Power plants want their machine halls checked several times a shift for hot bearings, leaks and smoke, and they want the floors kept clean. Both jobs are dull, and people do them unevenly. They need a wheeled inspection robot with a camera mast, carrying an ordinary and a thermal camera, that also sweeps and washes the floor as it goes and takes the dirty water up again.

The halls are indoors, with smooth, wet and oily floors, door openings, stair heads and people at work. The robot must slow down near people, stop before it hits them, and yield if it still touches something. Cleaning staff must be able to change and rinse the dirty parts without tools.

A small builder makes the robots to order in an ordinary metal workshop and buys what it can't sensibly make. The price should sit in the middle of the range for industrial cleaning machines.

The service station exists already. It has a long pit 480 mm wide, which the robot straddles to drop sweepings and dirty water. It charges 48 V batteries through two contacts, 178 and 228 mm above the floor. Clean water comes from a spout 950 mm up, 200 mm in front of the contacts.

| Need | Target or limit |
|---|---|
| Volume | 60 a year |
| Length, height | at most 1,300 mm each |
| Width, to pass doors | at most 900 mm |
| Dry mass | at most 170 kg |
| Patrol speed | at least 0.8 m/s |
| Camera height, at any tilt | at least 850 mm |
| View | all round, 80° up and down |
| Scrubbed width | at least 350 mm |
| Loose objects picked up | up to 50 mm |
| Wash water | 20 L |
| Washing on one charge | 1 h |
| Pushing by hand, battery flat | at most 300 N |
| Stair heads | stop short of the edge |

The designer's answer:

## What the halls and the station fix

At its limits the robot weighs 170 kg plus 20 kg of water, or 466 N a wheel on four wheels. The hard cases are turning on the spot, one wheel of a side carrying that side alone, a stop from full speed, and being pushed with a flat battery. The pit rules the plan view: no wheel that carries the robot may come within 240 mm of the centre line.

## Turning beside a pit

| Layout | Result with wheels 278 mm from the middle |
|---|---|
| Two driven wheels and castors | One central castor falls into the pit. A pair with 125 mm wheels and 40 mm trail swings 102 mm inward, over its edge. |
| Steered 250 mm wheels | At 30° a tyre reaches in to 194 mm, into the frame. |
| Four fixed wheels, skid-steered | Tyres stay 253 mm out. Chosen. |

Skid steering costs tyre wear and torque. With friction of 0.8, turning on the spot takes 2 × 466 × 0.8 × 0.125 × 209.5/348 = 56 N m a side. Clearance to the pit is only 13 mm a side, so docking must be accurate.

## One motor a side, and still pushable

Four motors would double the drivers and brakes. One 750 W servo a side drives the front axle through a 40:1 reducer, and a chain turns the rear axle. The motor gives 2.4 × 40 × 0.9 = 86 N m, of which I count on 72 after chain losses. At 75 rpm the 250 mm tyres run at 0.98 m/s.

A self-locking worm reducer would drag the tyres at about 1,500 N when pushed. The hypoid reducer runs backwards, and a small separate battery opens the brakes.

If the rear wheel carries its whole side, the chain pulls 93 N m / 0.0366 m = 2.5 kN. The inner axle bearing then sees 2.5 × 36.5/23 = 4.0 kN. On the front axle the reducer's torque arm pushes with 93/0.146 = 640 N and can add 0.64 × 66.5/23 = 1.9 kN. That makes 5.9 kN, against a static rating of about 6.5 kN for a 6005. The wheel's centre lies only 9.5 mm outside the outer bearing's. A wheel that carries its whole side and scrubs sideways still loads that bearing with 746 × 125/23 + 932 × 32.5/23 = 5.4 kN.

## A roller that leaves sideways

A 150 × 400 mm roller brush throws debris back into a bin. At work, with new bristles, its 36 mm core passes 53 mm above the floor, which admits 50 mm objects. The 300 W motor and 4:1 belt give 3.6 N m, or 48 N at the bristles.

Staff draw the roller out to the right, through an arch 156 mm wide in the side plate. The chain's lower run would cross that arch, so an acetal slipper carries it over. A ratchet tensioner lifts the upper run by 24° at each side. That run is tight when driving forward and presses on it with 2 × 2.55 × sin 24° = 2.1 kN; it bears 2.5 kN. A jammed rear wheel could draw the drive's peak of 140 N m, which makes that 3.1 kN and puts 8.8 kN on the front axle's inner bearing. The drivers must therefore be limited to 93 N m a side, which isn't set yet.

## Lifting both tools level

On a single 150 mm arm each tool would tilt by 15° as it rose. Brush deck and squeegee each hang on parallel links 150 mm long and rise 40 mm. A 750 N self-locking actuator pulls each straight up, so no lever multiplies the load. Slots at the pins let the tools follow the floor under their own weight.

The squeegee trails on a vertical pin and swings 20° each way. Guide rollers meet walls before its steel does, and its two knobs sit in open slots, so it can pull free if it catches.

## Eyes a metre up

The mast stands on a welded post, not on the plastic cover, which would let the picture sway. Pan and tilt share one drive design: a small stepper, a 2:1 belt and a 50:1 worm, giving 0.14 × 100 × 0.33 = 4.6 N m. Cameras of 3 kg lying 30 mm off the axis need 0.9 N m. The worm's lead angle of 4.1° is below the friction angle (5.7° at 0.1), so the head holds without a brake.

A slip ring at the foot of the hollow pan shaft passes power, data and both camera lines. The harness climbs inside the pedestal, where the cameras' power and data lines part at a coupler behind a hand-hole door.

## People, bumps and stairs

A safety scanner on the cover stops the robot from full speed. A bumper long enough for that stop would need about 190 mm of stroke. Instead the safety relay holds the robot to 0.25 m/s near people or low obstacles. Oil may leave friction of 0.2, which brakes at 1.96 m/s². Stopping then takes 0.25²/(2 × 1.96) = 16 mm plus about 8 mm of response, inside the bumper's 30 mm.

Two sensors watch the floor 230 mm ahead of where the front tyres touch it. The relay holds the robot to 0.8 m/s everywhere, from which a stop on oil takes 0.8²/(2 × 1.96) = 163 mm plus about 30 mm of response, or about 190 mm.

With friction of 0.34, limits of 0.3 and 1 m/s would do. On oil the stops from those speeds would take 33 and 290 mm, beyond the bumper's stroke and the stair's edge. In reverse the relay holds the robot to 0.25 m/s throughout.

## Materials and processes at 60 a year

This volume favours sheet, tube and bar over moulding tools.

| Pieces | Material | Process, and what it asks |
|---|---|---|
| Frame tubes, side plates | S235 | sawn or laser-cut, welded; closed tubes need vents |
| Brush deck, bin, squeegee | stainless 304 | laser, bent, welded |
| Decks, tray, pedestal | aluminium 5052 | laser, bent; pressed-in nuts |
| Axles; their housings | C45; 6061 | turned |
| Pan base, head, camera boxes | 6063 | sawn extrusion with screw channels; one section serves both cameras |
| Worms; worm wheels | C45; phosphor bronze | turned; hobbed |
| Cover | ASA, 3 mm | thermoformed; 3° draft and round edges |
| Tanks | HDPE, 4 mm | rotationally moulded; large radii, openings cut later |
| Float cage, debris basket | PA12 | printed |
| Blades; seals | natural rubber; EPDM | cut from sheet; oil swells both, so blades, flap, ramp lip and the seals, elbows and hose cuffs in dirty water must change to polyurethane or nitrile |

Motors, reducers, wheels, actuators, battery, scanner, sensors and computer are bought.

## Assembly and daily care

The frame is welded and painted first. Axles, reducers, lifts and bin follow, then decks, tanks and electronics, then panels and cover, then the mast and head, and last the parts that staff take out. The battery slides out forwards behind the front panel.

The roller, debris basket, tank doors and exhaust silencer all come out from the right without tools. The squeegee pulls off to the rear once its two knobs are slack and a lever clip has let go of its hose. Knurled thumb screws hold its blades, where socket screws would need a key.

## Check against the brief

| Target | Verdict |
|---|---|
| Length | Met: 1,150 mm with the squeegee fully swung |
| Width | Met: 823 mm over the blade tips |
| Height | Met: 1,165 mm at the worst tilt, or 1,226 mm with the taller tanks |
| Dry mass | 132 to 150 kg estimated; to be weighed |
| Speed | 0.98 m/s from the motors, but just 0.8 m/s under the relay's limit for oil; whether that limit can lie a little higher is to be tested on oil |
| Camera height | Met: 975 mm at the lowest tilt, or 1,036 mm with the taller tanks |
| View | Met: 360°, ±90° |
| Scrubbed width | Met: 400 mm; how dry the squeegee leaves an oily floor is to be tested |
| 50 mm objects | 53 mm gap with new bristles; to be tested; the roller must be changed after 3 mm of wear |
| Wash water | **Missed**: about 17 L up to the overflow, and the recovery tank takes only about 14 L below its hand holes. Both must grow 6 L / (0.43 m × 0.23 m) = 61 mm taller, cover and mast with them; the clean tank's overflow must sit at 20 L, and the funnel must stay under the spout |
| Washing time | 30 Ah / about 25 A = 1.2 h; to be tested |
| Pushing | About 200 N estimated; to be tested |
| Stair heads | Forwards to be tested on oil; **missed** in reverse, where no sensor looks at the floor; two must watch it behind the rear tyres, and a place from which the squeegee doesn't hide it has to be worked out |
| People and contact | Forwards to be tested; **missed** in reverse, where there is no bumper. One must go round the charging strips, and the rear sonars must reach the safety relay, which needs more inputs; how the robot then docks has to be worked out. **Missed** in turns too: the flanks sweep sideways and need contact edges |
| Station | Measures met: 506 mm between tyres, contact strips at 178 and 228 mm, funnel 195 mm in front of them; docking with a rear bumper is still open |
| Care without tools | Met for the roller, basket and tank doors, and for the squeegee with its thumb screws and lever clip; **missed** for the brush deck's flap, whose socket screws must become thumb screws. The bin stays in, and a way to rinse it has to be found |
| Volume | Not shown: the processes suit 60 a year, with moulds for cover and tanks and three extrusion dies, but the hours per robot must be set against the workshop's |
| Price | Not costed; parts, tools and hours must be added up and compared with such machines before release |

Other trade-offs remain. The bin holds a little under 1 L level with its lip, so the robot must unload often. At the pump's full 1.5 L/min the water lasts about 11 minutes, or 13 with 20 L. An hour on one filling allows 20/60 = 0.33 L/min, so the controller must pulse the pump; whether that washes well enough is to be tested. The tensioner works in the tight run, with little in reserve.

The model that follows still lacks the rear bumper and sensors, a way to dock with them, the contact edges, the oil-proof rubber, the flap's thumb screws, a way to rinse the bin, the drivers' torque limit and the taller tanks. I won't release it until they are in.

design.py (build123d, millimetres) builds the pieces and their assembly, and ends with product, the parts list, where each made piece names the folder of its shop programs. Its other words: bodies: what moves as one, the first standing still; joins: how the copies of a body hold; joints: a tree, each at 0 in the pose drawn; stops: copies that meet at the end of a range; loops: pins that close a linkage; couples: gears, screws, belts and cables; followers: pushed along until they touch; rolls: how it runs on the floor; springs: their two ends; cables: drawn only; order: each copy with the way it comes from, and how far; show: about six seconds of the product at work; along: threaded on before the wire is fixed; pushed: stays until it is moved on; bends: pressed aside as the other moves; carries: the load of its use; yearly: how many are made in a year; spec: the ratings, loads, sizes and flows of such a product; drives: what moves each axis; tools: tool points with their payload; unit: two parts of one bought reducer or screw. Part 1 of 7:

FILE: design.py
"""Inspection and floor-washing robot. +x is the rear, -y the robot's left; the origin is on the floor between the wheels."""

import math
from functools import cache

from build123d import *


# Body
HALF_L, HALF_W, BODY_TOP, SKIN = 403, 300, 470, 1.5
END_Z, SKIRT_Z, SKIRT_END, ARCH_R, FRONT_TOP = 93, 38, (341, 58), 133, 454
BOX_X, BOX_W, BOX_Z, BOX_EAVE, BOX_RIDGE, BOX_BEVEL = 555, 548, 114, 311, 354, 12
FRONT_SCREW_Z, REAR_SCREW_Z, REAR_TOP_SCREW = (108, 270, 447), (130, 375), (90, 455)
SIDE_SCREW, FLANGE_SCREW_X = (12.5, 228), (-340, -185, 0, 185, 340)
PATCH, PATCH_Z = (60, 50, 0.5), 324
GRILLE_Z, GRILLE_D, GRILLE_T, GRILLE_PCD = 376, 100, 2.5, 84
POWER_Z, BUTTON_Y, BUTTON_Z = 270, 62, 218
SONAR_Y, SONAR_FRONT_Z, SONAR_REAR_Z, SOCKET_AT = 178, 220, 200, (180, 253)
CHARGE, CHARGE_Z, STRIP, STRIP_Z, STUD_Y = (184, 90, 8), 203, (156, 21, 4), 25, 68
STUD_SLOT, STUD_NUT_H, LUG_T = 24, 4.7, 0.8
FAN, FAN_AT, FAN_PITCH, FAN_SLOTS = (92, 25), (-200, 388), 82.5, (11, 4.5, 7.5)  # count, width and pitch of the inlet's slots
BRUSH_DOOR, BRUSH_DOOR_SCREWS = (90, 160, 200), ((-55, 182), (55, 182))  # half width, top of the opening and top of the door in the right skirt
RELEASE_AT, BUFFER, BUFFER_AT = (-310, 416), (76, 56, 28), (-310, 366)  # the brakes' release switch and its battery on the right panel

# Welded frame
TUBE, BEAM, TUBE_WALL, TUBE_R = 30, 50, 2, 3
POST_X, POST_Y, FRAME_TOP = HALF_L - SKIN - TUBE / 2, HALF_W - SKIN - TUBE / 2, BODY_TOP - SKIN
RAIL_L, SIDE_L, TOP_RAIL_Z = 2 * POST_Y - TUBE, 2 * POST_X - TUBE, FRAME_TOP - TUBE / 2
POST_H = FRAME_TOP - 2 - END_Z  # stops short of the bend in the side panel
PLATE_T, PLATE_OUT = 6, HALF_W - SKIN - BEAM
PLATE_IN = PLATE_OUT - PLATE_T
DECK_Z, DECK_T, DECK_SCREW_Y, TRAY_SCREW_Y = 330, 3, (90, 220), 40
BEAM_X, BEAM_SCREW_X, INNER_RAIL, REAR_RAIL_Z, BUMPER_Z = -100, 12, (-107, 250), 165, END_Z + TUBE / 2
CLEAT_Y, CRADLE_SCREW_Y = 240, (110, 70)  # the battery passes between the cradle's front screws

# Cover and mast
COVER_TOP, COVER_EDGE, COVER_CORNER, COVER_WALL, COVER_SEAM = 602, 50, 12, 3, 0.4
COVER_DRAFT = 3
FLANK_DEPTH = 14  # the right flank's openings are cut this deep from the rim
SPINE_TOP, SPINE_FOOT, SPINE_CROWN = 652, (-108, 330, 84, 112), (-62, 313, 62, 86)  # nose x, tail x, half widths there
MAST_X, ANTENNA_X, ANTENNA_Y, ANTENNA_H = 234, 284, (-207, -140, 140, 207), 294
SPARE_X, SPARE_H = 257, 58
PEDESTAL_W, PEDESTAL_H, PEDESTAL_T, PEDESTAL_PLATE, STOP_Z = 150, 185, 2, 5, 755
MAST_SCREW, MAST_WAY = 38, 40
HAND_HOLE, HAND_HOLE_Z, HAND_HOLE_SCREWS, GASKET_T, GASKET_GAP = (70, 100), 75, (22, 57), 1, 0.8
SCANNER_X, SCANNER_W, SCANNER_Z, SCANNER_WAY, SCANNER_SCREWS, SCANNER_FEET = 5, 104, 660, 25, ((0, 72), (50, 72)), ((0, 35), (0, -35), (46, 35), (46, -35))
BASE_W, BASE_R, BASE_WALL, BASE_Z, BASE_H, PAN_DECK_T = 124, 10, 3, SPINE_TOP + PEDESTAL_H, 104, 6
NECK_W, NECK_H, NECK_R, NECK_BOSS, TURNTABLE_D = 100, 15, 14, 46, 90
NECK_RIB, NECK_RIB_AT, NECK_RIB_R, CAMERA_RIB, CAMERA_RIB_Z = (7, 5, 5), 24, 3.5, (1.2, 3), 6
HEAD_L, HEAD_W, HEAD_H, HEAD_Z, HEAD_WALL, LID_T, TILT_Z = 138, 108, 125, 975, 4, 4, 1066
CAMERA_W, CAMERA_WALL, CAMERA_R, CAMERA_Y, CAMERA_Z = 100, 3, 8, 118, 1054
ZOOM_X, THERMAL_X = (146, 325), (152, 312)
LENS_AT, LENS_D, LAMPS_AT, LAMP_D, WIPER_AT, THERMAL_D = (-6, -11), 50, ((15, 30), (-21, 30)), 16, (33, -30), 44
FUNNEL_X, FUNNEL_Z, FUNNEL_D, FUNNEL_H, BRACKET_W, BRACKET_H = 372, 896, (134, 146), 32, 108, 56
FUNNEL_SCREWS, FUNNEL_HOSE, FUNNEL_HOLE = ((-40, 876), (40, 876)), (-22, 866), 22.5
BASE_PORTS = [(54 * u, 54 * v) for u in (-1, 1) for v in (-1, 1)] + [(57.5, 0), (-57.5, 0), (0, 57.5), (0, -57.5)]
HEAD_PORTS = [(-28, 57), (28, 57), (-46, -54.5), (46, -54.5)]
CAMERA_PORTS = [(42 * u, 42 * v) for u in (-1, 1) for v in (-1, 1)]
BREATHERS = [(-36, 992), (36, 992)]

# Worm drive of pan and tilt, measured from the wall that carries it
MODULE, WHEEL_TEETH, WORM_PD, WHEEL_FACE, BACKLASH = 1, 50, 14, 8, 0.06
WORM_LEAD, LEAD_ANGLE = math.pi * MODULE, math.degrees(math.atan(MODULE / WORM_PD))
WORM_OFF, WORM_DEPTH, WORM_L = (MODULE * WHEEL_TEETH + WORM_PD) / 2, 32, 22
CHEEK_GAP, CHEEK_T, CHEEK_SCREW, NEMA, NEMA_PITCH = 44, 8, 8, 42.3, 31
HOLLOW_D, HOLLOW_BORE, NOSE_D, CUP_PILOT, CUP_H, ENCODER_H, ENCODER_SCREW, CUP_SCREW, HUB_SCREW, TABLE_SCREW = 20, 12, 24, 36, 8, 10, 20, 23, 17, 32
NECK_SCREWS = [(40 * u, y) for u in (-1, 1) for y in (-4, 40)]
GT2, GT2_TEETH, GT2_BELT = 2, (20, 40), 68
AXIS_BOARD, CONTROLLER = (42, 78, 1.6), (90, 140, 1.6)
CONTROLLER_HOLES = [(40 * u, 65 * v) for u in (-1, 1) for v in (-1, 1)]

# Running gear
TYRE_D, TYRE_W, RIM_D, WHEEL_Y = 250, 50, 182, 278
CHAIN_PITCH, CHAIN_PLATE, SPROCKET_TEETH, CHAIN_LINKS, CHAIN_Y, SPROCKET_T, SPROCKET_L = 12.7, 11.8, 18, 90, 232, 7.2, 22  # 08B-1
CHAIN_PIN = (4.45, 17)  # ISO 606, over the rivets
AXLE_X, AXLE_Z, AXLE_D = 209.5, TYRE_D / 2, 25
SPROCKET_R = CHAIN_PITCH / 2 / math.sin(math.pi / SPROCKET_TEETH)
COLLAR_Y, BEARING_GAP, HUB_L, HOUSING_BOLTS, PILOT_D = 239.5, 11, 25, 70, 56
HUB_Y = COLLAR_Y + 2 * 12 + BEARING_GAP
REDUCER_Y, REDUCER_W, REDUCER_OFF, REDUCER_FLANGE, REDUCER_PCD, SERVO_PCD = 156, 87, 50, 80, 85, 90
TORQUE_AT, ARM_T = (-335, 200), 5
TUNNEL_R = 78  # the roller brush slides out sideways through this arch in side plate and guard
SLIPPER_R, SLIPPER_SPAN, SLIPPER_T, SLIPPER_SCREW_R = 95, 36, 18, 87  # it carries the chain's lower run over the arch
SHOE_R, SHOE_SLOPE, LOWER_PITCHES = 60, 24, 34  # the tensioner's shoe lifts the upper run to this slope
TENSIONER, TENSIONER_Z, TENSIONER_SCREWS = (60, 32), 188, ((-22, 198), (22, 198))  # its stroke of 15 takes up 13, or 1.1 % of the chain
GUARD_IN, GUARD_HALF, GUARD_END, GUARD_SCREWS = 220.5, 48, AXLE_X + 50, [(-245, -56), (245, -56)]
WHEEL_KEY_Y, SPROCKET_KEY_Y, KEY_FLOOR, KEY_L = 287, CHAIN_Y + (SPROCKET_T - SPROCKET_L) / 2, 8.5, (22, 56)  # DIN 6885, 8 x 7; the short keys have square ends
AXLE_THREAD = 19

# Brush deck, bin and their lifts
ROD_D, ROD_X, ROD_Z, LINK_L, LINK_T, LIFT = 16, 203, (205, 255), 150, 5, 40
LINK_ANGLE = math.degrees(math.asin(LIFT / 2 / LINK_L))
LINK_RUN = LINK_L * math.cos(math.radians(LINK_ANGLE))
DECK_PIN_X, SWING_X, PIN_Z = ROD_X - LINK_RUN, ROD_X + LINK_RUN, [z - LIFT / 2 for z in ROD_Z]
BRUSH_D, BRUSH_L, CHEEK_Y, BRUSH_CHEEK_T, HOOD_TOP, HOOD_X, SHEET = 150, 400, 201, 4, 160, -83, 2
BRUSH_CORE, BRUSH_HUB_D, DRIVE_PIN_L = 36, 20, 30
BRUSH_LINK_Y, SQUEEGEE_LINK_Y, FORK_Y, DOOR_FORK_Y = 208, 18.5, 13, 112
HTD, HTD_TEETH, HTD_BELT, BELT_Y, BELT_TAKE_UP, BRUSH_MOTOR_X, BRUSH_MOTOR_PCD, BRUSH_PCD = 5, (15, 60), 90, 212.5, 5, -38, 70, 45
RAMP, RAMP_TAB, RAMP_SCREWS = Plane((67, 0, 29), (1, 0, 1), (-1, 0, 1)), (-10, 14, 13), ((-4, -7), (8, -7))
RAMP_SPAN, RAMP_LIP, BIN_LIP = (-30, 24), (-35, 38), (30, 72)  # along the ramp; the bin's lip stands 33 over the door
DECK_SINK, SKID_T, WEAR_SLOT = 3.5, 10, 6  # the skids land when the bristles mark a stripe 45 wide; ramp and skids are set up together as the bristles wear
IDLER_R, IDLER_BAR, IDLER_SCREWS = 76, (174, 16), ((-79, 51), (79, 51))  # the opening in the right cheek, and the bar that holds its plate
FLAP_Y, FLAP_Z, SPRAY_X, SPRAY_Y = (-170, -57, 57, 170), 78, -48, 180
RETRACTED, STROKE, EYE_Z, EYE_SLOT, EYE_LUG, DOOR_LEVER = 145, 50, 290, 36, (22.5, 23), 50
ANCHOR_Z, DOOR_ANCHOR = EYE_Z + RETRACTED + LIFT, (POST_X - EYE_LUG[0], DECK_Z - TUBE - EYE_LUG[1])
DOOR_LINE, BIN_LINE = ((90, 47), (154, 43), (196, 106)), ((90, 176), (191, 176), (191, 110))
BIN_SENSOR_AT = (160, 0, BIN_LINE[0][1] - SHEET / 2)  # it looks down from the roof and switches at 67, when the bin is four fifths full

# Squeegee, about its swing pin
SWING, SWING_RANGE, BAR_Z, BAR_T, BAR_WALL_Z, BAR_WALL, BLADE_T, BLADE_SCREW_Z = -7, 20, 50, 6, 18, 4, 4, 33
REAR_ARC, FRONT_ARC = (187, 554), (145, 634)  # apex and radius of the faces that the blades lie on
REAR_SCREWS, LATCH_SCREWS, FRONT_SCREWS = (-39, -27, 6, 22, 39), (-15.5, -8), (-32, -17, 0, 17, 32)
ROLLER_AT, CASTOR_ANGLE, CASTOR_R, CASTOR_H, CASTOR_TRAIL, KNOB_AT, PORT_X = (50, 350), 29.5, 610, 66, 22, (154, 110), 166
BLADE_SINK = 3  # the castors land once the blades have bent over by 30 degrees
STOP_R, STOP_D, STOP_T, BOSS_Z = 45, 12, 8, (25, 55)
CENTRING = ((SWING_RANGE, 2), (14, 7), (2, 32))  # the swing that the centring fork leaves at each lift
FORK_R, CAM_D, CAM_BLOCK = 68, 16, (36, 16)
CAM_X, CAM_Z = POST_X - TUBE / 2 + 2 + CAM_BLOCK[0], REAR_RAIL_Z - (TUBE + CAM_BLOCK[1]) / 2
PIPE_D = 40  # for 40 mm suction hose

# Bumper
BUMPER_X, BUMPER_ROD_Y, BUMPER_H, BUMPER_T, BUMPER_PAD, BUMPER_KNEE, BUMPER_TIP, BUMPER_TIP_W = -460, 136, 25, 10, 24, 226, (-426, 313), 28
BUMPER_TRAVEL, SLEEVE_END, SPRING_X = 30, -335, (-395, -339)  # the robot stops in 24 from 0.25 m/s, even on oil
PIVOT_X, PIVOT_D, PIVOT_SLOT = BUMPER_X - BUMPER_T / 2, 4, (8, 4.1)
SWITCH, SWITCH_HOLES, PLUNGER_AT, PLUNGER_RANGE = (15.9, 10.3, 27.8), ((5.15, -11.1), (-5.15, 11.1)), (8.9, 6.3), (-0.35, 1.85)  # V3 microswitch
SWITCH_AT = (SLEEVE_END - PLUNGER_AT[0], BUMPER_Z - PLUNGER_AT[1])

# Drop sensors: each looks under the bumper rail at the floor 230 ahead of a front tyre, in its track
DROP_AT, DROP_TILT, DROP_BEND = (-340, 116), 41, 60  # the bracket's bend on the side plate, its turn from plumb, and its angle
DROP_FOOT, DROP_LEG, DROP_W, DROP_T, DROP_HOLE_AT = 25, 42, 32, 3, 26
DROP_D, DROP_L, DROP_NOSE, DROP_NUT = 18, 50, 8, (24, 4)  # M18 x 1
DROP_WAY = (-309, 186)  # where the leads climb to the tray

# Tanks, battery and electrics
TANK_X, TANK_Y, TANK_W, TANK_H, TANK_WALL, TANK_R, GROOVE_X, GROOVE = (-72, 366), 144, 240, 227, 4, 20, (0, 185), (30, 6, 12)
TANK_Z = DECK_Z + DECK_T
HATCH_X, HATCH_D, STANDPIPE, DRAIN, OUTLET_X, FILLER, TURBINE_Z, TURBINE_X, TURBINE_PCD = sum(GROOVE_X) / 2, 120, (305, 110), (322, 220), 100, (MAST_X, -60), 490, -106, 100
OVERFLOW_X, OVERFLOW_Z, FLOAT_AT, LEVEL_AT, SPIGOT_L, FOAM_T, FOAM_GAP = 44, 522, (240, 70), (240, -174), 63, 6, 4
EXHAUST_AT, HORN_L, SILENCER_D, SILENCER_L = (-151, 515), 100, 70, 58  # the turbine blows out through the cover's right flank
SERVICE_X, SERVICE_Z, SERVICE_HOLE = (HATCH_X, 281), 524, (100, 64, 14)  # hand holes to the float cage and the basket; the water stays under 485
SERVICE_PAD, SERVICE_PAD_Y, SERVICE_DOOR, SERVICE_WINDOW = (154, 88, 16), (72, 96, 121), (146, 80, 12), (160, 88, 12)
SERVICE_SCREWS, SERVICE_FOAM, SERVICE_GAP = ((-65, 0), (65, 0)), 3, 2  # the inserts' flanges stop the door when its foam is squeezed by a third
BALL_D, BALL_SEAT, CAGE_OFF, CAGE_Z, CAGE_PLUG = 40, 32, 48, (-65, 9, 33), 8  # foot, seat and top of the float cage, from the elbow's shoulder
PUMP_AT, VALVE_AT, PUMP, VALVE = (GROOVE_X[0], -TANK_Y), (GROOVE_X[0], 60), (80, 56, 44), (36, 44, 44)  # their nuts lie in the tanks' grooves
BATTERY, BATTERY_X, CRADLE_Z, CRADLE_W, BATTERY_SCREWS = (234, 196, 168), -247, BUMPER_Z + TUBE / 2, 208, (90, 70)
CONTROLLER_X = -170
UNITS = {  # length between the ears, width, height; places on the tray as x, y, turn
    "Computer": ((180, 130, 55), [(-295, 0, 90)]),
    "Motor driver": ((110, 30, 76), [(x, -192, 90) for x in (-199, -166, -133)]),
    "Converter": ((60, 74, 32), [(-176, 220, 90)]),
    "Contactor": ((56, 44, 60), [(-338, y, 90) for y in (-156, 156)]),
    "Safety relay": ((100, 44, 80), [(-290, -232, 0)]),
    "Fuse block": ((110, 48, 40), [(-290, 234, 0)]),
    "Branch fuse": ((46, 44, 36), [(-177, 143, 0)]),
}
RADIO, COUPLER, COUPLER_X, EAR, EAR_T = (100, 70, 28), (44, 20, 24), -54, 7, 3.5
RAIL_UNIT = (DECK_SCREW_Y[1] - DECK_SCREW_Y[0] - 2 * EAR, 26, 34)  # charge diode and precharge unit lie under the tray's front screws

# Fasteners
PITCH = {3: 0.5, 4: 0.7, 5: 0.8, 6: 1, 8: 1.25, 10: 1.5}
CLEAR = {3: 3.4, 4: 4.5, 5: 5.5, 6: 6.6, 8: 9, 10: 11}
SINK = 2.24  # ISO 10642 head over thread
RIVET_NUT = {4: (6, 9, 11.5, 5.5), 5: (7, 10, 13.5, 6)}  # hole, countersunk head, length, threaded length
CLINCH = {3: (4.2, 6.3, 1.5), 4: (5.4, 7.9, 2), 5: (6.4, 8.7, 2)}  # hole, body, height
SEAL_T, SEAL_GAP = 2, 1.6  # flat rubber seals, free and fitted
TIGHT, PIN_TIGHT = 0.01, 0.02  # mean interference of an N7 bearing seat, which also has a shoulder, and of a captive dowel
B6005, B6002, B6804, B626 = (25, 47, 12), (15, 32, 9), (20, 32, 7), (6, 19, 6)

CUT, SIDES = Mode.SUBTRACT, (-1, 1)
X, Y, Z = Vector(1, 0, 0), Vector(0, 1, 0), Vector(0, 0, 1)


def polar(r, angle):
    return r * math.cos(math.radians(angle)), r * math.sin(math.radians(angle))


def ring(r, count, start=0):
    return [polar(r, start + 360 * k / count) for k in range(count)]


def square(x, y=None):
    return [(u * x, v * (y or x)) for u in SIDES for v in SIDES]


def belt_centres(pitch, teeth, belt):
    """Distance between the two pulleys of a closed toothed belt."""
    r1, r2 = (n * pitch / math.tau for n in teeth)
    c = belt * pitch / 3
    for _ in range(20):
        a = math.asin((r1 - r2) / c)
        c = (belt * pitch - r1 * (math.pi + 2 * a) - r2 * (math.pi - 2 * a)) / (2 * math.cos(a))
    return c


def door_lever(length):
    """Direction of the bin door's lever when its actuator is this long."""
    dx, dz = DOOR_ANCHOR[0] - ROD_X, DOOR_ANCHOR[1] - ROD_Z[0]
    far = math.hypot(dx, dz)
    return math.degrees(math.atan2(dz, dx) - math.acos((far ** 2 + DOOR_LEVER ** 2 - length ** 2) / (2 * far * DOOR_LEVER)))


STEPPER_OFF, BRUSH_CENTRES = belt_centres(GT2, GT2_TEETH, GT2_BELT), belt_centres(HTD, HTD_TEETH, HTD_BELT)
BRUSH_Z = BRUSH_D / 2
SLIPPER_SCREWS = [(x, BRUSH_Z + z) for x, z in (polar(SLIPPER_SCREW_R, a) for a in (65, 90, 115))]
SHOE_Z = AXLE_Z + (AXLE_X * math.sin(math.radians(SHOE_SLOPE)) + SPROCKET_R - SHOE_R - CHAIN_PLATE / 2) / math.cos(math.radians(SHOE_SLOPE))  # centre of its face
BRUSH_MOTOR_Z = BRUSH_Z + math.sqrt(BRUSH_CENTRES ** 2 - BRUSH_MOTOR_X ** 2)
BELT_ANGLE = math.degrees(math.atan2(BRUSH_Z - BRUSH_MOTOR_Z, -BRUSH_MOTOR_X))
DOOR_EYE = Vector(ROD_X, ROD_Z[0]) + Vector(polar(DOOR_LEVER, door_lever(RETRACTED + STROKE)))
AXIS_BOARD_HOLES = [(-17, -STEPPER_OFF), (17, -STEPPER_OFF), (0, 16)]  # from the worm's axis
AXIS_BOARD_MID = -18
NOSE = Plane(((SPINE_FOOT[0] + SPINE_CROWN[0]) / 2, 0, (COVER_TOP + SPINE_TOP) / 2), Y, (COVER_TOP - SPINE_TOP, 0, SPINE_CROWN[0] - SPINE_FOOT[0]))
PEDESTAL_LEAN = (PEDESTAL_W - BASE_W) / 2 / PEDESTAL_H
STOP_FACE = Plane((PEDESTAL_W / 2 - PEDESTAL_LEAN * (STOP_Z - SPINE_TOP), 0, STOP_Z - SPINE_TOP), Y, (1, 0, PEDESTAL_LEAN))
DROP_FACE = Plane(Pos(0, 0, DROP_T / 2) * Rot(0, 180 - DROP_BEND, 0) * Pos(-DROP_HOLE_AT, 0, DROP_T / 2))


def pedestal_side(s):
    return Plane((0, s * (PEDESTAL_W / 2 - PEDESTAL_LEAN * HAND_HOLE_Z), HAND_HOLE_Z), X, (0, s, PEDESTAL_LEAN))


# ---------------------------------------------------------------- features that many pieces share

def block(x0, x1, y0, y1, z0, z1, mode=Mode.ADD):
    with Locations(((x0 + x1) / 2, (y0 + y1) / 2, (z0 + z1) / 2)):
        Box(abs(x1 - x0), abs(y1 - y0), abs(z1 - z0), mode=mode)


def peg(d, length, points=((0, 0, 0),), way=Z, mode=Mode.ADD):
    """Cylinders that start at the points and run along way."""
    with Locations(*[Plane(Vector(p), z_dir=way) for p in points]):
        Cylinder(d / 2, length, align=(Align.CENTER, Align.CENTER, Align.MIN), mode=mode)


def holes(d, depth, points, way=-Z):
    peg(d, depth, points, way, CUT)


def tapped(size, depth, points, way=-Z):
    """Blind threads, with the tapping drill's run-out and point under them."""
    core = size - PITCH[size]
    holes(size, depth, points, way)
    holes(core, depth + 2 * PITCH[size], points, way)
    with Locations(*[Plane(Vector(p) + way * (depth + 2 * PITCH[size]), z_dir=way) for p in points]):
        Cone(core / 2, 0, 0.3 * core, align=(Align.CENTER, Align.CENTER, Align.MIN), mode=CUT)


def sunk(d, mouth, depth, points, way):
    holes(d, depth, points, way)
    with Locations(*[Plane(Vector(p), z_dir=way) for p in points]):
        Cone(mouth / 2, d / 2, (mouth - d) / 2, align=(Align.CENTER, Align.CENTER, Align.MIN), mode=CUT)


def countersunk(size, depth, points, way=-Z):
    sunk(CLEAR[size], SINK * size, depth, points, way)


def rivet_seats(size, points, way=-Z):
    """Holes in a tube's wall for flush rivet nuts."""
    sunk(*RIVET_NUT[size][:2], TUBE_WALL, points, way)


def circles(d, points, mode=CUT):
    with Locations(*points):
        Circle(d / 2, mode=mode)


def window(x0, x1, y0, y1, r, mode=CUT):
    with Locations(((x0 + x1) / 2, (y0 + y1) / 2)):
        RectangleRounded(abs(x1 - x0), abs(y1 - y0), r, mode=mode)


def arch(r, mode=CUT):
    """An opening round the roller brush that runs out at the bottom."""
    SlotCenterToCenter(2 * BRUSH_Z, 2 * r, rotation=90, mode=mode)


def on(z, points):
    return [(*p, z) for p in points]


def turned(*points, edge=0.5, mode=Mode.ADD):
    """Revolves (diameter, z) points about Z. Square outside corners are broken by edge, or by a point's third number."""
    corners, outline = [Vector(p[0] / 2, p[1]) for p in points], []
    sense = sum(a.cross(b).Z for a, b in zip(corners, corners[1:] + corners[:1]))
    for k, p in enumerate(corners):
        a, b = corners[k - 1] - p, corners[(k + 1) % len(corners)] - p
        c = points[k][2] if len(points[k]) > 2 else edge
        broken = c and p.X > 0 and b.cross(a).Z * sense > 0 and abs(a.dot(b)) < 1e-6 and min(a.length, b.length) > 1.5 * c
        outline += [p + a.normalized() * c, p + b.normalized() * c] if broken else [p]
    with BuildSketch(Plane.XZ) as half:
        Polygon(*outline, align=None)
    revolve(half.sketch, Axis.Z, mode=mode)


def folded(points, t, r=None):
    """Section of a sheet bent along a centre line, with inside radius r."""
    points, r = [Vector(p) for p in points], r or t
    ways = [(b - a).normalized() for a, b in zip(points, points[1:])]
    outline, bends = [], []
    for s in SIDES:
        face = [points[0] + Z.cross(ways[0]) * (s * t / 2)]
        for p, u, v in zip(points[1:], ways, ways[1:]):
            face.append(p + Z.cross(u + v) * (s * t / 2 / (1 + u.dot(v))))
            bends.append((face[-1], r if u.cross(v).Z * s > 0 else r + t))
        outline += (face + [points[-1] + Z.cross(ways[-1]) * (s * t / 2)])[::s]
    with BuildSketch() as section:
        Polygon(*outline, align=None)
        for p, radius in bends:
            fillet(section.vertices().sort_by_distance(p)[0], radius)
    return section.sketch


def wrapped(*discs):
    """Outline stretched round (x, y, radius) discs, given counter-clockwise; radius 0 is a corner."""
    runs = []
    for (x0, y0, r0), (x1, y1, r1) in zip(discs, discs[1:] + discs[:1]):
        a = math.degrees(math.atan2(y1 - y0, x1 - x0) - math.acos((r0 - r1) / math.hypot(x1 - x0, y1 - y0)))
        runs.append((Vector(x0, y0) + Vector(polar(r0, a)), Vector(x1, y1) + Vector(polar(r1, a)), a))
    with BuildSketch() as outline:
        with BuildLine():
            for (x, y, r), before, after in zip(discs, runs[-1:] + runs, runs):
                if r:
                    CenterArc((x, y), r, before[2], (after[2] - before[2]) % 360)
                Line(after[0], after[1])
        make_face()
    return outline.sketch


def tube(length, w=TUBE, h=TUBE, plane=Plane.XZ, wall=TUBE_WALL, r=TUBE_R):
    """Hollow section, centred on the plane."""
    with BuildSketch(plane) as section:
        RectangleRounded(w, h, r)
        RectangleRounded(w - 2 * wall, h - 2 * wall, r - wall, mode=CUT)
    extrude(section.sketch, length / 2, both=True)


def sleeve(outside, inside, length, edge=0):
    with BuildPart() as piece:
        turned((inside, 0), (outside, 0), (outside, length), (inside, length), edge=edge)
    return piece.part


# ---------------------------------------------------------------- frame

@cache
def make_corner_post():
    mid = END_Z + POST_H / 2
    with BuildPart() as post:
        tube(POST_H, plane=Plane.XY)
        rivet_seats(4, [(-TUBE / 2, 0, z - mid) for z in FRONT_SCREW_Z], X)
        rivet_seats(4, [(TUBE / 2, 0, z - mid) for z in REAR_SCREW_Z], -X)
    return post.part


@cache
def make_side_rail():
    with BuildPart() as rail:
        tube(SIDE_L, plane=Plane.YZ)
        rivet_seats(4, [(x, 0, TUBE / 2) for x in FLANGE_SCREW_X])
    return rail.part


@cache
def make_top_rail():
    with BuildPart() as rail:
        tube(RAIL_L)
        rivet_seats(4, [(-TUBE / 2, 0, FRONT_SCREW_Z[-1] - TOP_RAIL_Z)], X)
        rivet_seats(4, [(TUBE / 2, s * REAR_TOP_SCREW[0], REAR_TOP_SCREW[1] - TOP_RAIL_Z) for s in SIDES], -X)
        holes(CLEAR[5], TUBE_WALL, [(0, s * CLEAT_Y, TUBE / 2) for s in SIDES])
        holes(10, TUBE_WALL, [(0, s * CLEAT_Y, -TUBE / 2) for s in SIDES], Z)  # the screw's head passes, and bears on the upper wall
    return rail.part


@cache
def make_deck_rail():
    with BuildPart() as rail:
        tube(RAIL_L)
        rivet_seats(5, [(0, s * y, TUBE / 2) for s in SIDES for y in DECK_SCREW_Y])
    return rail.part


@cache
def make_bumper_rail():
    with BuildPart() as rail:
        tube(RAIL_L)
        holes(16, TUBE, [(-TUBE / 2, s * BUMPER_ROD_Y, 0) for s in SIDES], X)
        rivet_seats(5, [(0, s * CRADLE_SCREW_Y[0], TUBE / 2) for s in SIDES])
    return rail.part


@cache
def make_inner_rail():
    with BuildPart() as rail:
        tube(2 * PLATE_IN)
        rivet_seats(5, [(-TUBE / 2, s * CRADLE_SCREW_Y[1], 0) for s in SIDES], X)
    return rail.part


@cache
def make_cross_beam():
    with BuildPart() as beam:
        tube(2 * PLATE_IN, BEAM)
        rivet_seats(5, [(BEAM_SCREW_X, s * y, TUBE / 2) for s in SIDES for y in DECK_SCREW_Y])
        rivet_seats(5, [(-BEAM_SCREW_X, s * TRAY_SCREW_Y, TUBE / 2) for s in SIDES])
    return beam.part


def vented_tube(length, w=TUBE):
    """A length of frame tube with the vent that a welded hollow needs."""
    with BuildPart() as piece:
        tube(length, w)
        holes(4.5, TUBE_WALL, [(0, length / 4, -TUBE / 2)], Z)
    return piece.part


MAST_TOP = SPINE_TOP - COVER_WALL
ARM_Z, FRONT_ARM_L, REAR_ARM_L = ANCHOR_Z + EYE_LUG[1] + TUBE / 2, 150, 88


@cache
def make_rear_rail():
    return vented_tube(RAIL_L)


@cache
def make_mast_beam():
    return vented_tube(2 * PLATE_IN, BEAM)


@cache
def make_mast_post():
    return vented_tube(MAST_TOP - PLATE_T - DECK_Z, BEAM)


@cache
def make_front_arm():
    with BuildPart() as arm:
        tube(FRONT_ARM_L)
    return arm.part


@cache
def make_rear_arm():
    with BuildPart() as arm:
        tube(REAR_ARM_L)
    return arm.part


@cache
def make_panel_stay():
    with BuildPart() as stay:
        tube(50, BEAM, plane=Plane.YZ)
        rivet_seats(4, [(s * SIDE_SCREW[0], BEAM / 2, 0) for s in SIDES], -Y)
    return stay.part


@cache
def make_side_plate():
    end = SIDE_L / 2
    with BuildPart() as plate:
        with BuildSketch():
            Polygon((-end, DECK_Z), (-end, END_Z), (-290, 62), (290, 62), (end, REAR_RAIL_Z - TUBE / 2), (end, DECK_Z), align=None)
            arch(TUNNEL_R)
            window(-80, -36, 185, 295, 12)
            window(-345, -140, 222, 295, 20)
            window(240, 345, 195, 290, 20)
            window(34, 170, 215, 295, 12)
            circles(PILOT_D + 0.3, [(s * AXLE_X, AXLE_Z) for s in SIDES])
            circles(6, [(s * AXLE_X + x, AXLE_Z + z) for s in SIDES for x, z in square(HOUSING_BOLTS / 2)])
            circles(ROD_D + 0.3, [(ROD_X, z) for z in ROD_Z])
            circles(CLEAR[10], [TORQUE_AT])
            circles(26, [(DECK_PIN_X, PIN_Z[0])])  # the way in for the lower deck rod
            circles(CLEAR[5], SLIPPER_SCREWS)
            circles(CLEAR[6], TENSIONER_SCREWS)
            circles(4, [(x, AXLE_Z + z) for x, z in GUARD_SCREWS])
        extrude(amount=PLATE_T)
    return plate.part


@cache
def make_mast_plate():
    with BuildPart() as plate:
        with BuildSketch():
            RectangleRounded(130, 130, 12)
            circles(6, square(MAST_SCREW))
            circles(25, [(0, s * MAST_WAY) for s in SIDES])
        extrude(amount=PLATE_T)
    return plate.part


@cache
def make_eye_lug():
    with BuildPart() as lug:
        with BuildSketch():
            add(wrapped((0, 0, 10), (EYE_LUG[0] + 12, EYE_LUG[1], 0), (EYE_LUG[0] - 12, EYE_LUG[1], 0)))
            circles(6.2, [(0, 0)])
        extrude(amount=LINK_T)
    return lug.part


@cache
def make_rod_hanger():
    half, top = BEAM / 2 - TUBE_R, DECK_Z - TUBE
    with BuildPart() as hanger:  # between the squeegee's links, it takes their pull off the cross rods
        with BuildSketch():
            add(wrapped((ROD_X, ROD_Z[0], 18), (MAST_X + half, top, 0), (MAST_X - half, top, 0), (ROD_X, ROD_Z[1], 18)))
            circles(ROD_D + 0.3, [(ROD_X, z) for z in ROD_Z])
        extrude(amount=PLATE_T)
    return hanger.part


@cache
def make_roller_block():
    length, side = CAM_BLOCK
    with BuildPart() as bar:
        block(-side / 2, side / 2, -side / 2, side / 2, -length, 0)
        tapped(6, 13, [(0, 0, 0)])
    return bar.part


@cache
def make_sensor_bracket():
    run, rise = polar(DROP_LEG, DROP_BEND)
    with BuildPart() as bracket:
        with BuildSketch(Plane.XZ):
            add(folded([(-DROP_FOOT, DROP_T / 2), (0, DROP_T / 2), (run, rise + DROP_T / 2)], DROP_T, 4))
        extrude(amount=DROP_W / 2, both=True)
        holes(DROP_D + 0.5, DROP_T, [DROP_FACE.origin], -DROP_FACE.z_dir)
    return bracket.part


@cache
def make_battery_cradle():
    nose, front, rear, half = -POST_X - 12, -SIDE_L / 2 + 1.5, INNER_RAIL[0] - (TUBE + SHEET) / 2, CRADLE_W / 2
    high, floor, hem = INNER_RAIL[1] + 7, CRADLE_Z + SHEET / 2, SWITCH_AT[1] - 20
    with BuildPart() as cradle:  # its floor lies on the bumper rail, so that the battery slides out level
        with BuildSketch(Plane.XZ):
            add(folded([(nose, floor), (rear, floor), (rear, high)], SHEET))
        extrude(amount=half - 8, both=True)
        block(nose, front, -CRADLE_SCREW_Y[0] - 10, CRADLE_SCREW_Y[0] + 10, CRADLE_Z, CRADLE_Z + SHEET)
        with BuildSketch(Plane.YZ.offset(front + 8)):  # the lips stiffen the floor and carry the bumper switches
            add(folded([(1 - half, hem), (1 - half, floor), (half - 1, floor), (half - 1, hem)], SHEET))
        extrude(amount=rear - front - 24)
        holes(CLEAR[5], SHEET, [(-POST_X, s * CRADLE_SCREW_Y[0], CRADLE_Z) for s in SIDES], Z)
        holes(CLEAR[5], SHEET, [(rear - SHEET / 2, s * CRADLE_SCREW_Y[1], INNER_RAIL[1]) for s in SIDES], X)
        holes(CLEAR[6], SHEET, [(BATTERY_X + x, y, CRADLE_Z) for x, y in square(*BATTERY_SCREWS)], Z)
        with BuildSketch(Plane.XZ):  # the switches are set in these slots
            with Locations(*[Vector(SWITCH_AT) + Vector(p) for p in SWITCH_HOLES]):
                SlotCenterToCenter(3, CLEAR[3])
        extrude(amount=half, both=True, mode=CUT)
    return cradle.part


def ears(size, x, y, turn):
    return [(x + u, y + v) for u, v in ring(size[0] / 2 + EAR, 2, turn)]


UNIT_EARS = [p for size, places in UNITS.values() for place in places for p in ears(size, *place)]


@cache
def make_electronics_tray():
    with BuildPart() as tray:
        with BuildSketch():
            window(-POST_X - 12, BEAM_X - 1, -266, 266, 5, Mode.ADD)
            for s in SIDES:
                window(-AXLE_X - REDUCER_OFF - 55, -AXLE_X - REDUCER_OFF + 43, s * (REDUCER_Y - 43), s * (REDUCER_Y + 43), 4)
                window(-190, -135, s * 80, s * 110, 8)  # cable ways
            circles(CLEAR[5], [(-POST_X, s * y) for s in SIDES for y in DECK_SCREW_Y] + [(BEAM_X - BEAM_SCREW_X, s * TRAY_SCREW_Y) for s in SIDES])
            circles(CLINCH[4][0], UNIT_EARS)
            circles(CLINCH[3][0], [(CONTROLLER_X + x, y) for x, y in CONTROLLER_HOLES])
        extrude(amount=DECK_T)
    return tray.part


PIPE_STUDS = ring(41, 2, 135)


def tank_deck(s):
    inner = TANK_Y - TANK_W / 2 - DECK_T / 2
    with BuildPart() as deck:
        with BuildSketch(Plane.YZ.offset(BEAM_X + 1)):
            add(folded([(s * inner, 24), (s * inner, DECK_T / 2), (s * 266, DECK_T / 2)], DECK_T, 4))
        extrude(amount=POST_X + 12 - BEAM_X - 1)
        with BuildSketch():
            circles(CLEAR[5], [(x, s * y) for x in (BEAM_X + BEAM_SCREW_X, POST_X) for y in DECK_SCREW_Y], Mode.ADD)
            if s < 0:
                circles(CLINCH[4][0], ears(PUMP, *PUMP_AT, 90), Mode.ADD)
                circles(60, [(OUTLET_X, -TANK_Y)], Mode.ADD)
            else:
                circles(CLINCH[4][0], ears(VALVE, *VALVE_AT, 90), Mode.ADD)
                circles(60, [STANDPIPE], Mode.ADD)
                circles(5, [Vector(STANDPIPE) + Vector(p) for p in PIPE_STUDS], Mode.ADD)
                window(DRAIN[0] - 26, DRAIN[0] + 26, DRAIN[1] - 66, DRAIN[1] + 24, 6, Mode.ADD)
        extrude(amount=DECK_T, mode=CUT)
    return deck.part


@cache
def make_left_deck():
    return tank_deck(-1)


@cache
def make_right_deck():
    return tank_deck(1)


# ---------------------------------------------------------------- panels

def service_outline(rim):
    """The outline that lies this far outside the recovery tank's hand hole."""
    width, height, r = SERVICE_HOLE
    with BuildSketch(mode=Mode.PRIVATE) as outline:
        RectangleRounded(width + 2 * rim, height + 2 * rim, r + rim)
    return outline.sketch


@cache
def make_side_panel():
    end = HALF_L - SKIN
    with BuildPart() as panel:
        with BuildSketch(Plane.YZ):
            add(folded([(SKIN / 2, SKIRT_Z), (SKIN / 2, BODY_TOP - SKIN / 2), (28, BODY_TOP - SKIN / 2)], SKIN))
        extrude(amount=end, both=True)
        with BuildSketch(Plane.XZ):
            circles(2 * ARCH_R, [(s * AXLE_X, AXLE_Z) for s in SIDES], Mode.ADD)
            for s in SIDES:
                window(s * (AXLE_X - ARCH_R), s * (AXLE_X + ARCH_R), 0, AXLE_Z + 1, 1, Mode.ADD)
                Polygon((s * SKIRT_END[0], SKIRT_END[1]), (s * end, END_Z), (s * end, 0), (s * SKIRT_END[0], 0), align=None)
            circles(CLEAR[4], [(s * SIDE_SCREW[0], SIDE_SCREW[1]) for s in SIDES], Mode.ADD)
        extrude(amount=-SKIN, mode=CUT)
        holes(CLEAR[4], SKIN, [(x, HALF_W - POST_Y, BODY_TOP) for x in FLANGE_SCREW_X])
    return panel.part


@cache
def make_right_panel():
    count, width, pitch = FAN_SLOTS
    with BuildPart() as panel:
        add(make_side_panel())
        with BuildSketch(Plane.XZ):
            window(-AXLE_X, AXLE_X, 0, BRUSH_DOOR[1], 1, Mode.ADD)  # the way out for the roller brush
            circles(CLINCH[5][0], BRUSH_DOOR_SCREWS, Mode.ADD)
            circles(22.3, [(-RELEASE_AT[0], RELEASE_AT[1])], Mode.ADD)
            circles(CLEAR[4], ears(BUFFER, -BUFFER_AT[0], BUFFER_AT[1], 0), Mode.ADD)
            circles(CLEAR[4], [(x - FAN_AT[0], z + FAN_AT[1]) for x, z in square(FAN_PITCH / 2)], Mode.ADD)
            for z in ((k - (count - 1) / 2) * pitch for k in range(count)):
                with Locations((-FAN_AT[0], FAN_AT[1] + z)):
                    SlotOverall(round(2 * math.sqrt((FAN[0] / 2 - 2) ** 2 - z ** 2)), width)
        extrude(amount=-SKIN, mode=CUT)
    return panel.part


@cache
def make_brush_door():
    half, _, top = BRUSH_DOOR
    with BuildPart() as door:
        with BuildSketch():
            window(-half, half, SKIRT_Z, top, 4, Mode.ADD)
            for s in SIDES:
                with Locations((s * AXLE_X, 0)):
                    SlotCenterToCenter(2 * AXLE_Z, 2 * ARCH_R, rotation=90, mode=CUT)
            circles(CLEAR[5], BRUSH_DOOR_SCREWS)
        extrude(amount=SKIN)
    return door.part


@cache
def make_side_patch():
    with BuildPart() as patch:
        with BuildSketch():
            RectangleRounded(*PATCH[:2], 1.5)
        extrude(amount=PATCH[2])
    return patch.part


FRONT_SCREWS_AT = [(s * POST_Y, z) for s in SIDES for z in FRONT_SCREW_Z] + [(0, FRONT_SCREW_Z[-1])]
REAR_SCREWS_AT = [(s * y, z) for s in SIDES for y, z in [(POST_Y, z) for z in REAR_SCREW_Z] + [REAR_TOP_SCREW]]


@cache
def make_front_panel():
    with BuildPart() as panel:
        with BuildSketch():
            window(-HALF_W, HALF_W, END_Z, FRONT_TOP, 2, Mode.ADD)
            circles(CLEAR[4], FRONT_SCREWS_AT)
            circles(58, [(0, GRILLE_Z)])
            circles(CLINCH[3][0], [(y, GRILLE_Z + z) for y, z in ring(GRILLE_PCD / 2, 4)])
            circles(30.5, [(0, POWER_Z)] + [(s * SONAR_Y, SONAR_FRONT_Z) for s in SIDES])
            circles(22.3, [(s * BUTTON_Y, BUTTON_Z) for s in SIDES])
            for s in SIDES:  # ways for the bumper rods
                window(s * BUMPER_ROD_Y - 11, s * BUMPER_ROD_Y + 11, END_Z - 20, BUMPER_Z + 11, 10)
        extrude(amount=SKIN)
    return panel.part


@cache
def make_grille():
    with BuildPart() as grille:
        with BuildSketch():
            Circle(GRILLE_D / 2)
            circles(CLEAR[3], ring(GRILLE_PCD / 2, 4))
            circles(3, [(0, 0)] + [p for k in range(1, 5) for p in ring(8 * k, 6 * k)])
        extrude(amount=GRILLE_T)
    return grille.part


@cache
def make_rear_panel():
    with BuildPart() as panel:
        with BuildSketch():
            window(-HALF_W, HALF_W, END_Z, FRAME_TOP, 2, Mode.ADD)
            window(-BOX_W / 2 + 14, BOX_W / 2 - 14, 0, DECK_Z, 10)
            circles(CLEAR[4], REAR_SCREWS_AT)
        extrude(amount=SKIN)
    return panel.part


STUDS_AT = [(y, CHARGE_Z + z) for y, z in square(STUD_Y, STRIP_Z)]
CHARGE_SCREWS_AT = [(s * (STUD_Y + 4), CHARGE_Z) for s in SIDES]
ROOF_START = HALF_L + 0.25


@cache
def make_box_hood():
    wall = BOX_X - SKIN / 2
    with BuildPart() as hood:
        with BuildSketch(Plane.XZ):
            add(folded([(ROOF_START, BOX_RIDGE - SKIN / 2), (wall, BOX_EAVE - SKIN / 2), (wall, BOX_Z + BOX_BEVEL + SKIN / 2), (wall - BOX_BEVEL, BOX_Z + SKIN / 2)], SKIN))
        extrude(amount=BOX_W / 2 - SKIN, both=True)
        with BuildSketch(Plane.YZ.offset(BOX_X)):
            circles(30.5, [(s * SONAR_Y, SONAR_REAR_Z) for s in SIDES] + [SOCKET_AT], Mode.ADD)
            with Locations(*[(0, CHARGE_Z + s * STRIP_Z) for s in SIDES]):  # each strip's studs, nuts and lug lie in a slot, clear of the steel
                SlotCenterToCenter(2 * STUD_Y, STUD_SLOT)
            circles(CLEAR[4], CHARGE_SCREWS_AT, Mode.ADD)
            window(-65, 65, BOX_Z - 20, BOX_Z + 30, 10, Mode.ADD)
        extrude(amount=-BOX_BEVEL - 2 * SKIN, mode=CUT)
    return hood.part


@cache
def make_box_cheek():
    with BuildPart() as cheek:
        with BuildSketch() as outline:
            Polygon((HALF_L, BOX_Z), (BOX_X - BOX_BEVEL, BOX_Z), (BOX_X, BOX_Z + BOX_BEVEL), (BOX_X, BOX_EAVE), (HALF_L, BOX_RIDGE), align=None)
            fillet(outline.vertices().group_by(Axis.X)[-1], 2 * SKIN)
        extrude(amount=SKIN)
    return cheek.part


@cache
def make_charging_plate():
    with BuildPart() as plate:
        with BuildSketch():
            RectangleRounded(*CHARGE[:2], 3)
            circles(CLEAR[5], square(STUD_Y, STRIP_Z))
        extrude(amount=CHARGE[2])
        countersunk(4, CHARGE[2], [(y, 0, CHARGE[2]) for y, _ in CHARGE_SCREWS_AT])
    return plate.part


@cache
def make_charging_strip():
    with BuildPart() as strip:
        with BuildSketch():
            RectangleRounded(*STRIP[:2], 2)
        extrude(amount=STRIP[2])
        countersunk(5, STRIP[2], [(s * STUD_Y, 0, STRIP[2]) for s in SIDES])
    return strip.part

# ---------------------------------------------------------------- cover and mast

def cover_body(inset, below=0):
    """The cover as a solid, inset from its outer face, and run on below its rim."""
    slope, edge = math.radians(COVER_DRAFT), COVER_EDGE - inset
    centre_z = COVER_TOP - COVER_EDGE
    centre = COVER_EDGE / math.cos(slope) + (centre_z - BODY_TOP) * math.tan(slope)
    shoulder = [slope + (math.pi / 2 - slope) * k / 8 for k in range(9)]
    rows = [(centre - edge * math.cos(a), centre_z + edge * math.sin(a), COVER_CORNER - inset * math.cos(a)) for a in shoulder]
    rim = (rows[0][0] - (rows[0][1] - BODY_TOP + below) * math.tan(slope), BODY_TOP - below, rows[0][2])
    with BuildPart() as body:
        for part, ruled in (([rim, rows[0]], True), (rows, False)):
            for step, z, r in part:
                with BuildSketch(Plane.XY.offset(z)):
                    RectangleRounded(2 * (HALF_L - step), 2 * (HALF_W - step), r)
            loft(ruled=ruled)
        with BuildPart(mode=Mode.PRIVATE) as spine:
            for f in (-0.4, 1):
                x0, x1, w0, w1 = (a + f * (b - a) for a, b in zip(SPINE_FOOT, SPINE_CROWN))
                with BuildSketch(Plane.XY.offset(COVER_TOP + f * (SPINE_TOP - COVER_TOP))):
                    Polygon((x0, -w0), (x1, -w1), (x1, w1), (x0, w0), align=None)
            loft(ruled=True)
            if inset:
                offset(amount=-inset, kind=Kind.INTERSECTION)
            ribs = spine.edges().filter_by(lambda e: e.bounding_box().size.Z > 1).sort_by(Axis.X)
            fillet(ribs[:2], 30 - inset)
            fillet(spine.edges().filter_by(lambda e: e.bounding_box().size.Z > 1 and e.center().X > MAST_X), 10 - inset)
            fillet(spine.edges().group_by(Axis.Z)[-1], 6 - inset)
        add(spine.part)
        top = body.faces().filter_by(lambda f: abs(f.center().Z - COVER_TOP + inset) < 0.01 and f.inner_wires())[0]
        fillet(top.inner_wires()[0].edges(), 5 + inset)
    return body.part


@cache
def make_cover():
    with BuildPart() as cover:
        add(cover_body(0, -COVER_SEAM))
        add(cover_body(COVER_WALL, 5), mode=CUT)
        holes(16.5, 10, [(ANTENNA_X, y, COVER_TOP) for y in ANTENNA_Y] + [(SPARE_X, ANTENNA_Y[2], COVER_TOP)])
        holes(12.5, 10, [(MAST_X + x, y, SPINE_TOP) for x, y in square(MAST_SCREW)])  # for the spacers that the mast stands on
        holes(25, 10, [(MAST_X, s * MAST_WAY, SPINE_TOP) for s in SIDES])
        holes(22, 10, [(SCANNER_X + SCANNER_WAY, 0, SPINE_TOP)])
        holes(CLEAR[5], 10, [(SCANNER_X + x, y, SPINE_TOP) for x, y in SCANNER_FEET])
        holes(22.5, 10, [NOSE.origin], -NOSE.z_dir)
        with BuildSketch(Plane.XZ.offset(-HALF_W)):  # ways to the tank doors, which also let the cooling air out, and for the silencer
            with Locations(*[(x, SERVICE_Z) for x in SERVICE_X]):
                RectangleRounded(*SERVICE_WINDOW)
            circles(SILENCER_D + 1, [EXHAUST_AT], Mode.ADD)
        extrude(amount=FLANK_DEPTH, mode=CUT)
    return cover.part


@cache
def make_cover_cleat():
    lean = math.tan(math.radians(COVER_DRAFT))
    heel = HALF_L - POST_X - (COVER_WALL + DECK_T / 2 + 0.1) / math.cos(math.radians(COVER_DRAFT))
    with BuildPart() as cleat:
        with BuildSketch(Plane.XZ):
            add(folded([(-14, DECK_T / 2), (heel, DECK_T / 2), (heel - 45 * lean, 45 + DECK_T / 2)], DECK_T, 4))
        extrude(amount=30, both=True)
        holes(CLINCH[5][0], DECK_T, [(0, 0, DECK_T)])
    return cleat.part


@cache
def make_scanner_bracket():
    half = SCANNER_W / 2 + DECK_T / 2
    with BuildPart() as bracket:
        with BuildSketch(Plane.YZ.offset(-13)):
            add(folded([(-half, 92), (-half, DECK_T / 2), (half, DECK_T / 2), (half, 92)], DECK_T, 4))
        extrude(amount=72)
        holes(CLEAR[5], 2 * half + DECK_T, [(x, -half - DECK_T / 2, z + SCANNER_Z - SPINE_TOP) for x, z in SCANNER_SCREWS], Y)
        holes(CLEAR[5], DECK_T, on(DECK_T, SCANNER_FEET))
        holes(22, DECK_T, [(SCANNER_WAY, 0, DECK_T)])
    return bracket.part


def pedestal_body(inset):
    step = inset * math.hypot(1, PEDESTAL_LEAN)
    with BuildPart() as body:
        block(-PEDESTAL_W, PEDESTAL_W, -PEDESTAL_W, PEDESTAL_W, -10, PEDESTAL_H + 10)
        for x, y in ring(1, 4):
            split(bisect_by=Plane(Vector(x, y) * (PEDESTAL_W / 2 - step), z_dir=(x, y, PEDESTAL_LEAN)), keep=Keep.BOTTOM)
        fillet(body.edges().filter_by(lambda e: e.length > PEDESTAL_H), BASE_R - inset)
    return body.part


def pedestal_half(button):
    with BuildPart() as half:
        add(pedestal_body(0))
        add(pedestal_body(PEDESTAL_T), mode=CUT)
        block(0, PEDESTAL_W, -PEDESTAL_W, PEDESTAL_W, COVER_SEAM, PEDESTAL_H, Mode.INTERSECT)
        with BuildSketch(pedestal_side(1 if button else -1)):  # hand hole to the mast's screws and plugs
            RectangleRounded(*HAND_HOLE, 10)
            circles(CLINCH[4][0], square(*HAND_HOLE_SCREWS), Mode.ADD)
        extrude(amount=-2 * PEDESTAL_T, mode=CUT)
        if button:
            holes(22.3, 5, [STOP_FACE.origin], -STOP_FACE.z_dir)
    return half.part


@cache
def make_pedestal_front():
    return pedestal_half(False)


@cache
def make_pedestal_rear():
    return pedestal_half(True)


@cache
def make_pedestal_door():
    with BuildPart() as door:
        with BuildSketch():
            RectangleRounded(HAND_HOLE[0] + 20, HAND_HOLE[1] + 30, 8)
            circles(CLEAR[4], square(*HAND_HOLE_SCREWS))
        extrude(amount=PEDESTAL_T)
    return door.part


@cache
def make_pedestal_foot():
    with BuildPart() as foot:
        with BuildSketch():
            RectangleRounded(*[PEDESTAL_W - 2 * PEDESTAL_T - 0.8] * 2, BASE_R - PEDESTAL_T)
            circles(CLEAR[6], square(MAST_SCREW))
            circles(25, [(0, s * MAST_WAY) for s in SIDES])
            circles(12, BASE_PORTS[:4])  # for the driver
            circles(4, ears(COUPLER, COUPLER_X, 0, 90))
        extrude(amount=PEDESTAL_PLATE)
    return foot.part


@cache
def make_pedestal_top():
    with BuildPart() as top:
        with BuildSketch():
            RectangleRounded(*[BASE_W - 2 * PEDESTAL_T - 0.1] * 2, BASE_R - PEDESTAL_T)
            RectangleRounded(96, 96, 8, mode=CUT)
            circles(CLEAR[3], BASE_PORTS[:4])
        extrude(amount=PEDESTAL_PLATE)
    return top.part


def funnel_section():
    return folded([(FUNNEL_HOLE / 2, SKIN / 2), ((FUNNEL_D[0] - SKIN) / 2, SKIN / 2), ((FUNNEL_D[1] - SKIN) / 2, FUNNEL_H)], SKIN, 3)


@cache
def make_funnel():
    with BuildPart() as funnel:
        with BuildSketch(Plane.XZ):
            add(funnel_section())
        revolve(axis=Axis.Z)
    return funnel.part


@cache
def make_funnel_bracket():
    back, half, wall = MAST_X + BASE_W / 2 - FUNNEL_X, BRACKET_W / 2, 3
    with BuildPart() as bracket:
        for inset, mode in ((0, Mode.ADD), (wall, CUT)):
            with BuildSketch(Plane.XY.offset(-inset)):
                add(wrapped((back + 3 + inset, 3 - half + inset, 3), (0, 0, half - inset), (back + 3 + inset, half - 3 - inset, 3)))
            extrude(amount=-BRACKET_H, mode=mode)
        holes(FUNNEL_HOLE, wall, [(0, 0, 0)])
        holes(CLEAR[4], wall, [(back, y, z - FUNNEL_Z) for y, z in FUNNEL_SCREWS], X)
        holes(22, wall, [(back, FUNNEL_HOSE[0], FUNNEL_HOSE[1] - FUNNEL_Z)], X)
    return bracket.part


# ---------------------------------------------------------------- pan and tilt head

def housing_section(w, h, r, wall, ports, mouth=1.3):
    """Extruded housing with a screw port in a boss at each of the ports; each port is a channel that opens inward over 60 degrees."""
    with BuildSketch() as section:
        RectangleRounded(w, h, r)
        RectangleRounded(w - 2 * wall, h - 2 * wall, r - wall, mode=CUT)
        for x, y in ports:  # each boss runs out to the nearest wall or corner
            u, v = (math.copysign(size / 2 - 1.5, c) if size / 2 - abs(c) < 9 else 0 for size, c in ((w, x), (h, y)))
            x0, x1 = (x - math.copysign(3.5, x), u) if u else (x - 3.5, x + 3.5)
            y0, y1 = (y - math.copysign(3.5, y), v) if v else (y - 3.5, y + 3.5)
            window(x0, x1, y0, y1, 1.5, Mode.ADD)
            if mouth:
                with Locations((x, y)):
                    Rectangle(6, mouth, math.degrees(math.atan2(v, u)), (Align.MAX, Align.CENTER), CUT)
        RectangleRounded(w, h, r, mode=Mode.INTERSECT)
        circles(2.5, ports)
    return section.sketch


BASE_SECTION = (BASE_W, BASE_W, BASE_R, BASE_WALL, BASE_PORTS)
HEAD_SECTION = (HEAD_W, HEAD_H, CAMERA_R, HEAD_WALL, HEAD_PORTS)
CAMERA_SECTION = (CAMERA_W, CAMERA_W, CAMERA_R, CAMERA_WALL, CAMERA_PORTS)
PORT_DEPTH = 9


def gasket(section):
    with BuildPart() as seal:
        extrude(housing_section(*section, mouth=0), GASKET_T)
        holes(CLEAR[3], GASKET_T, on(GASKET_T, section[4]))
    return seal.part


@cache
def make_base_gasket():
    return gasket(BASE_SECTION)


@cache
def make_head_gasket():
    return gasket(HEAD_SECTION)


@cache
def make_camera_gasket():
    return gasket(CAMERA_SECTION)
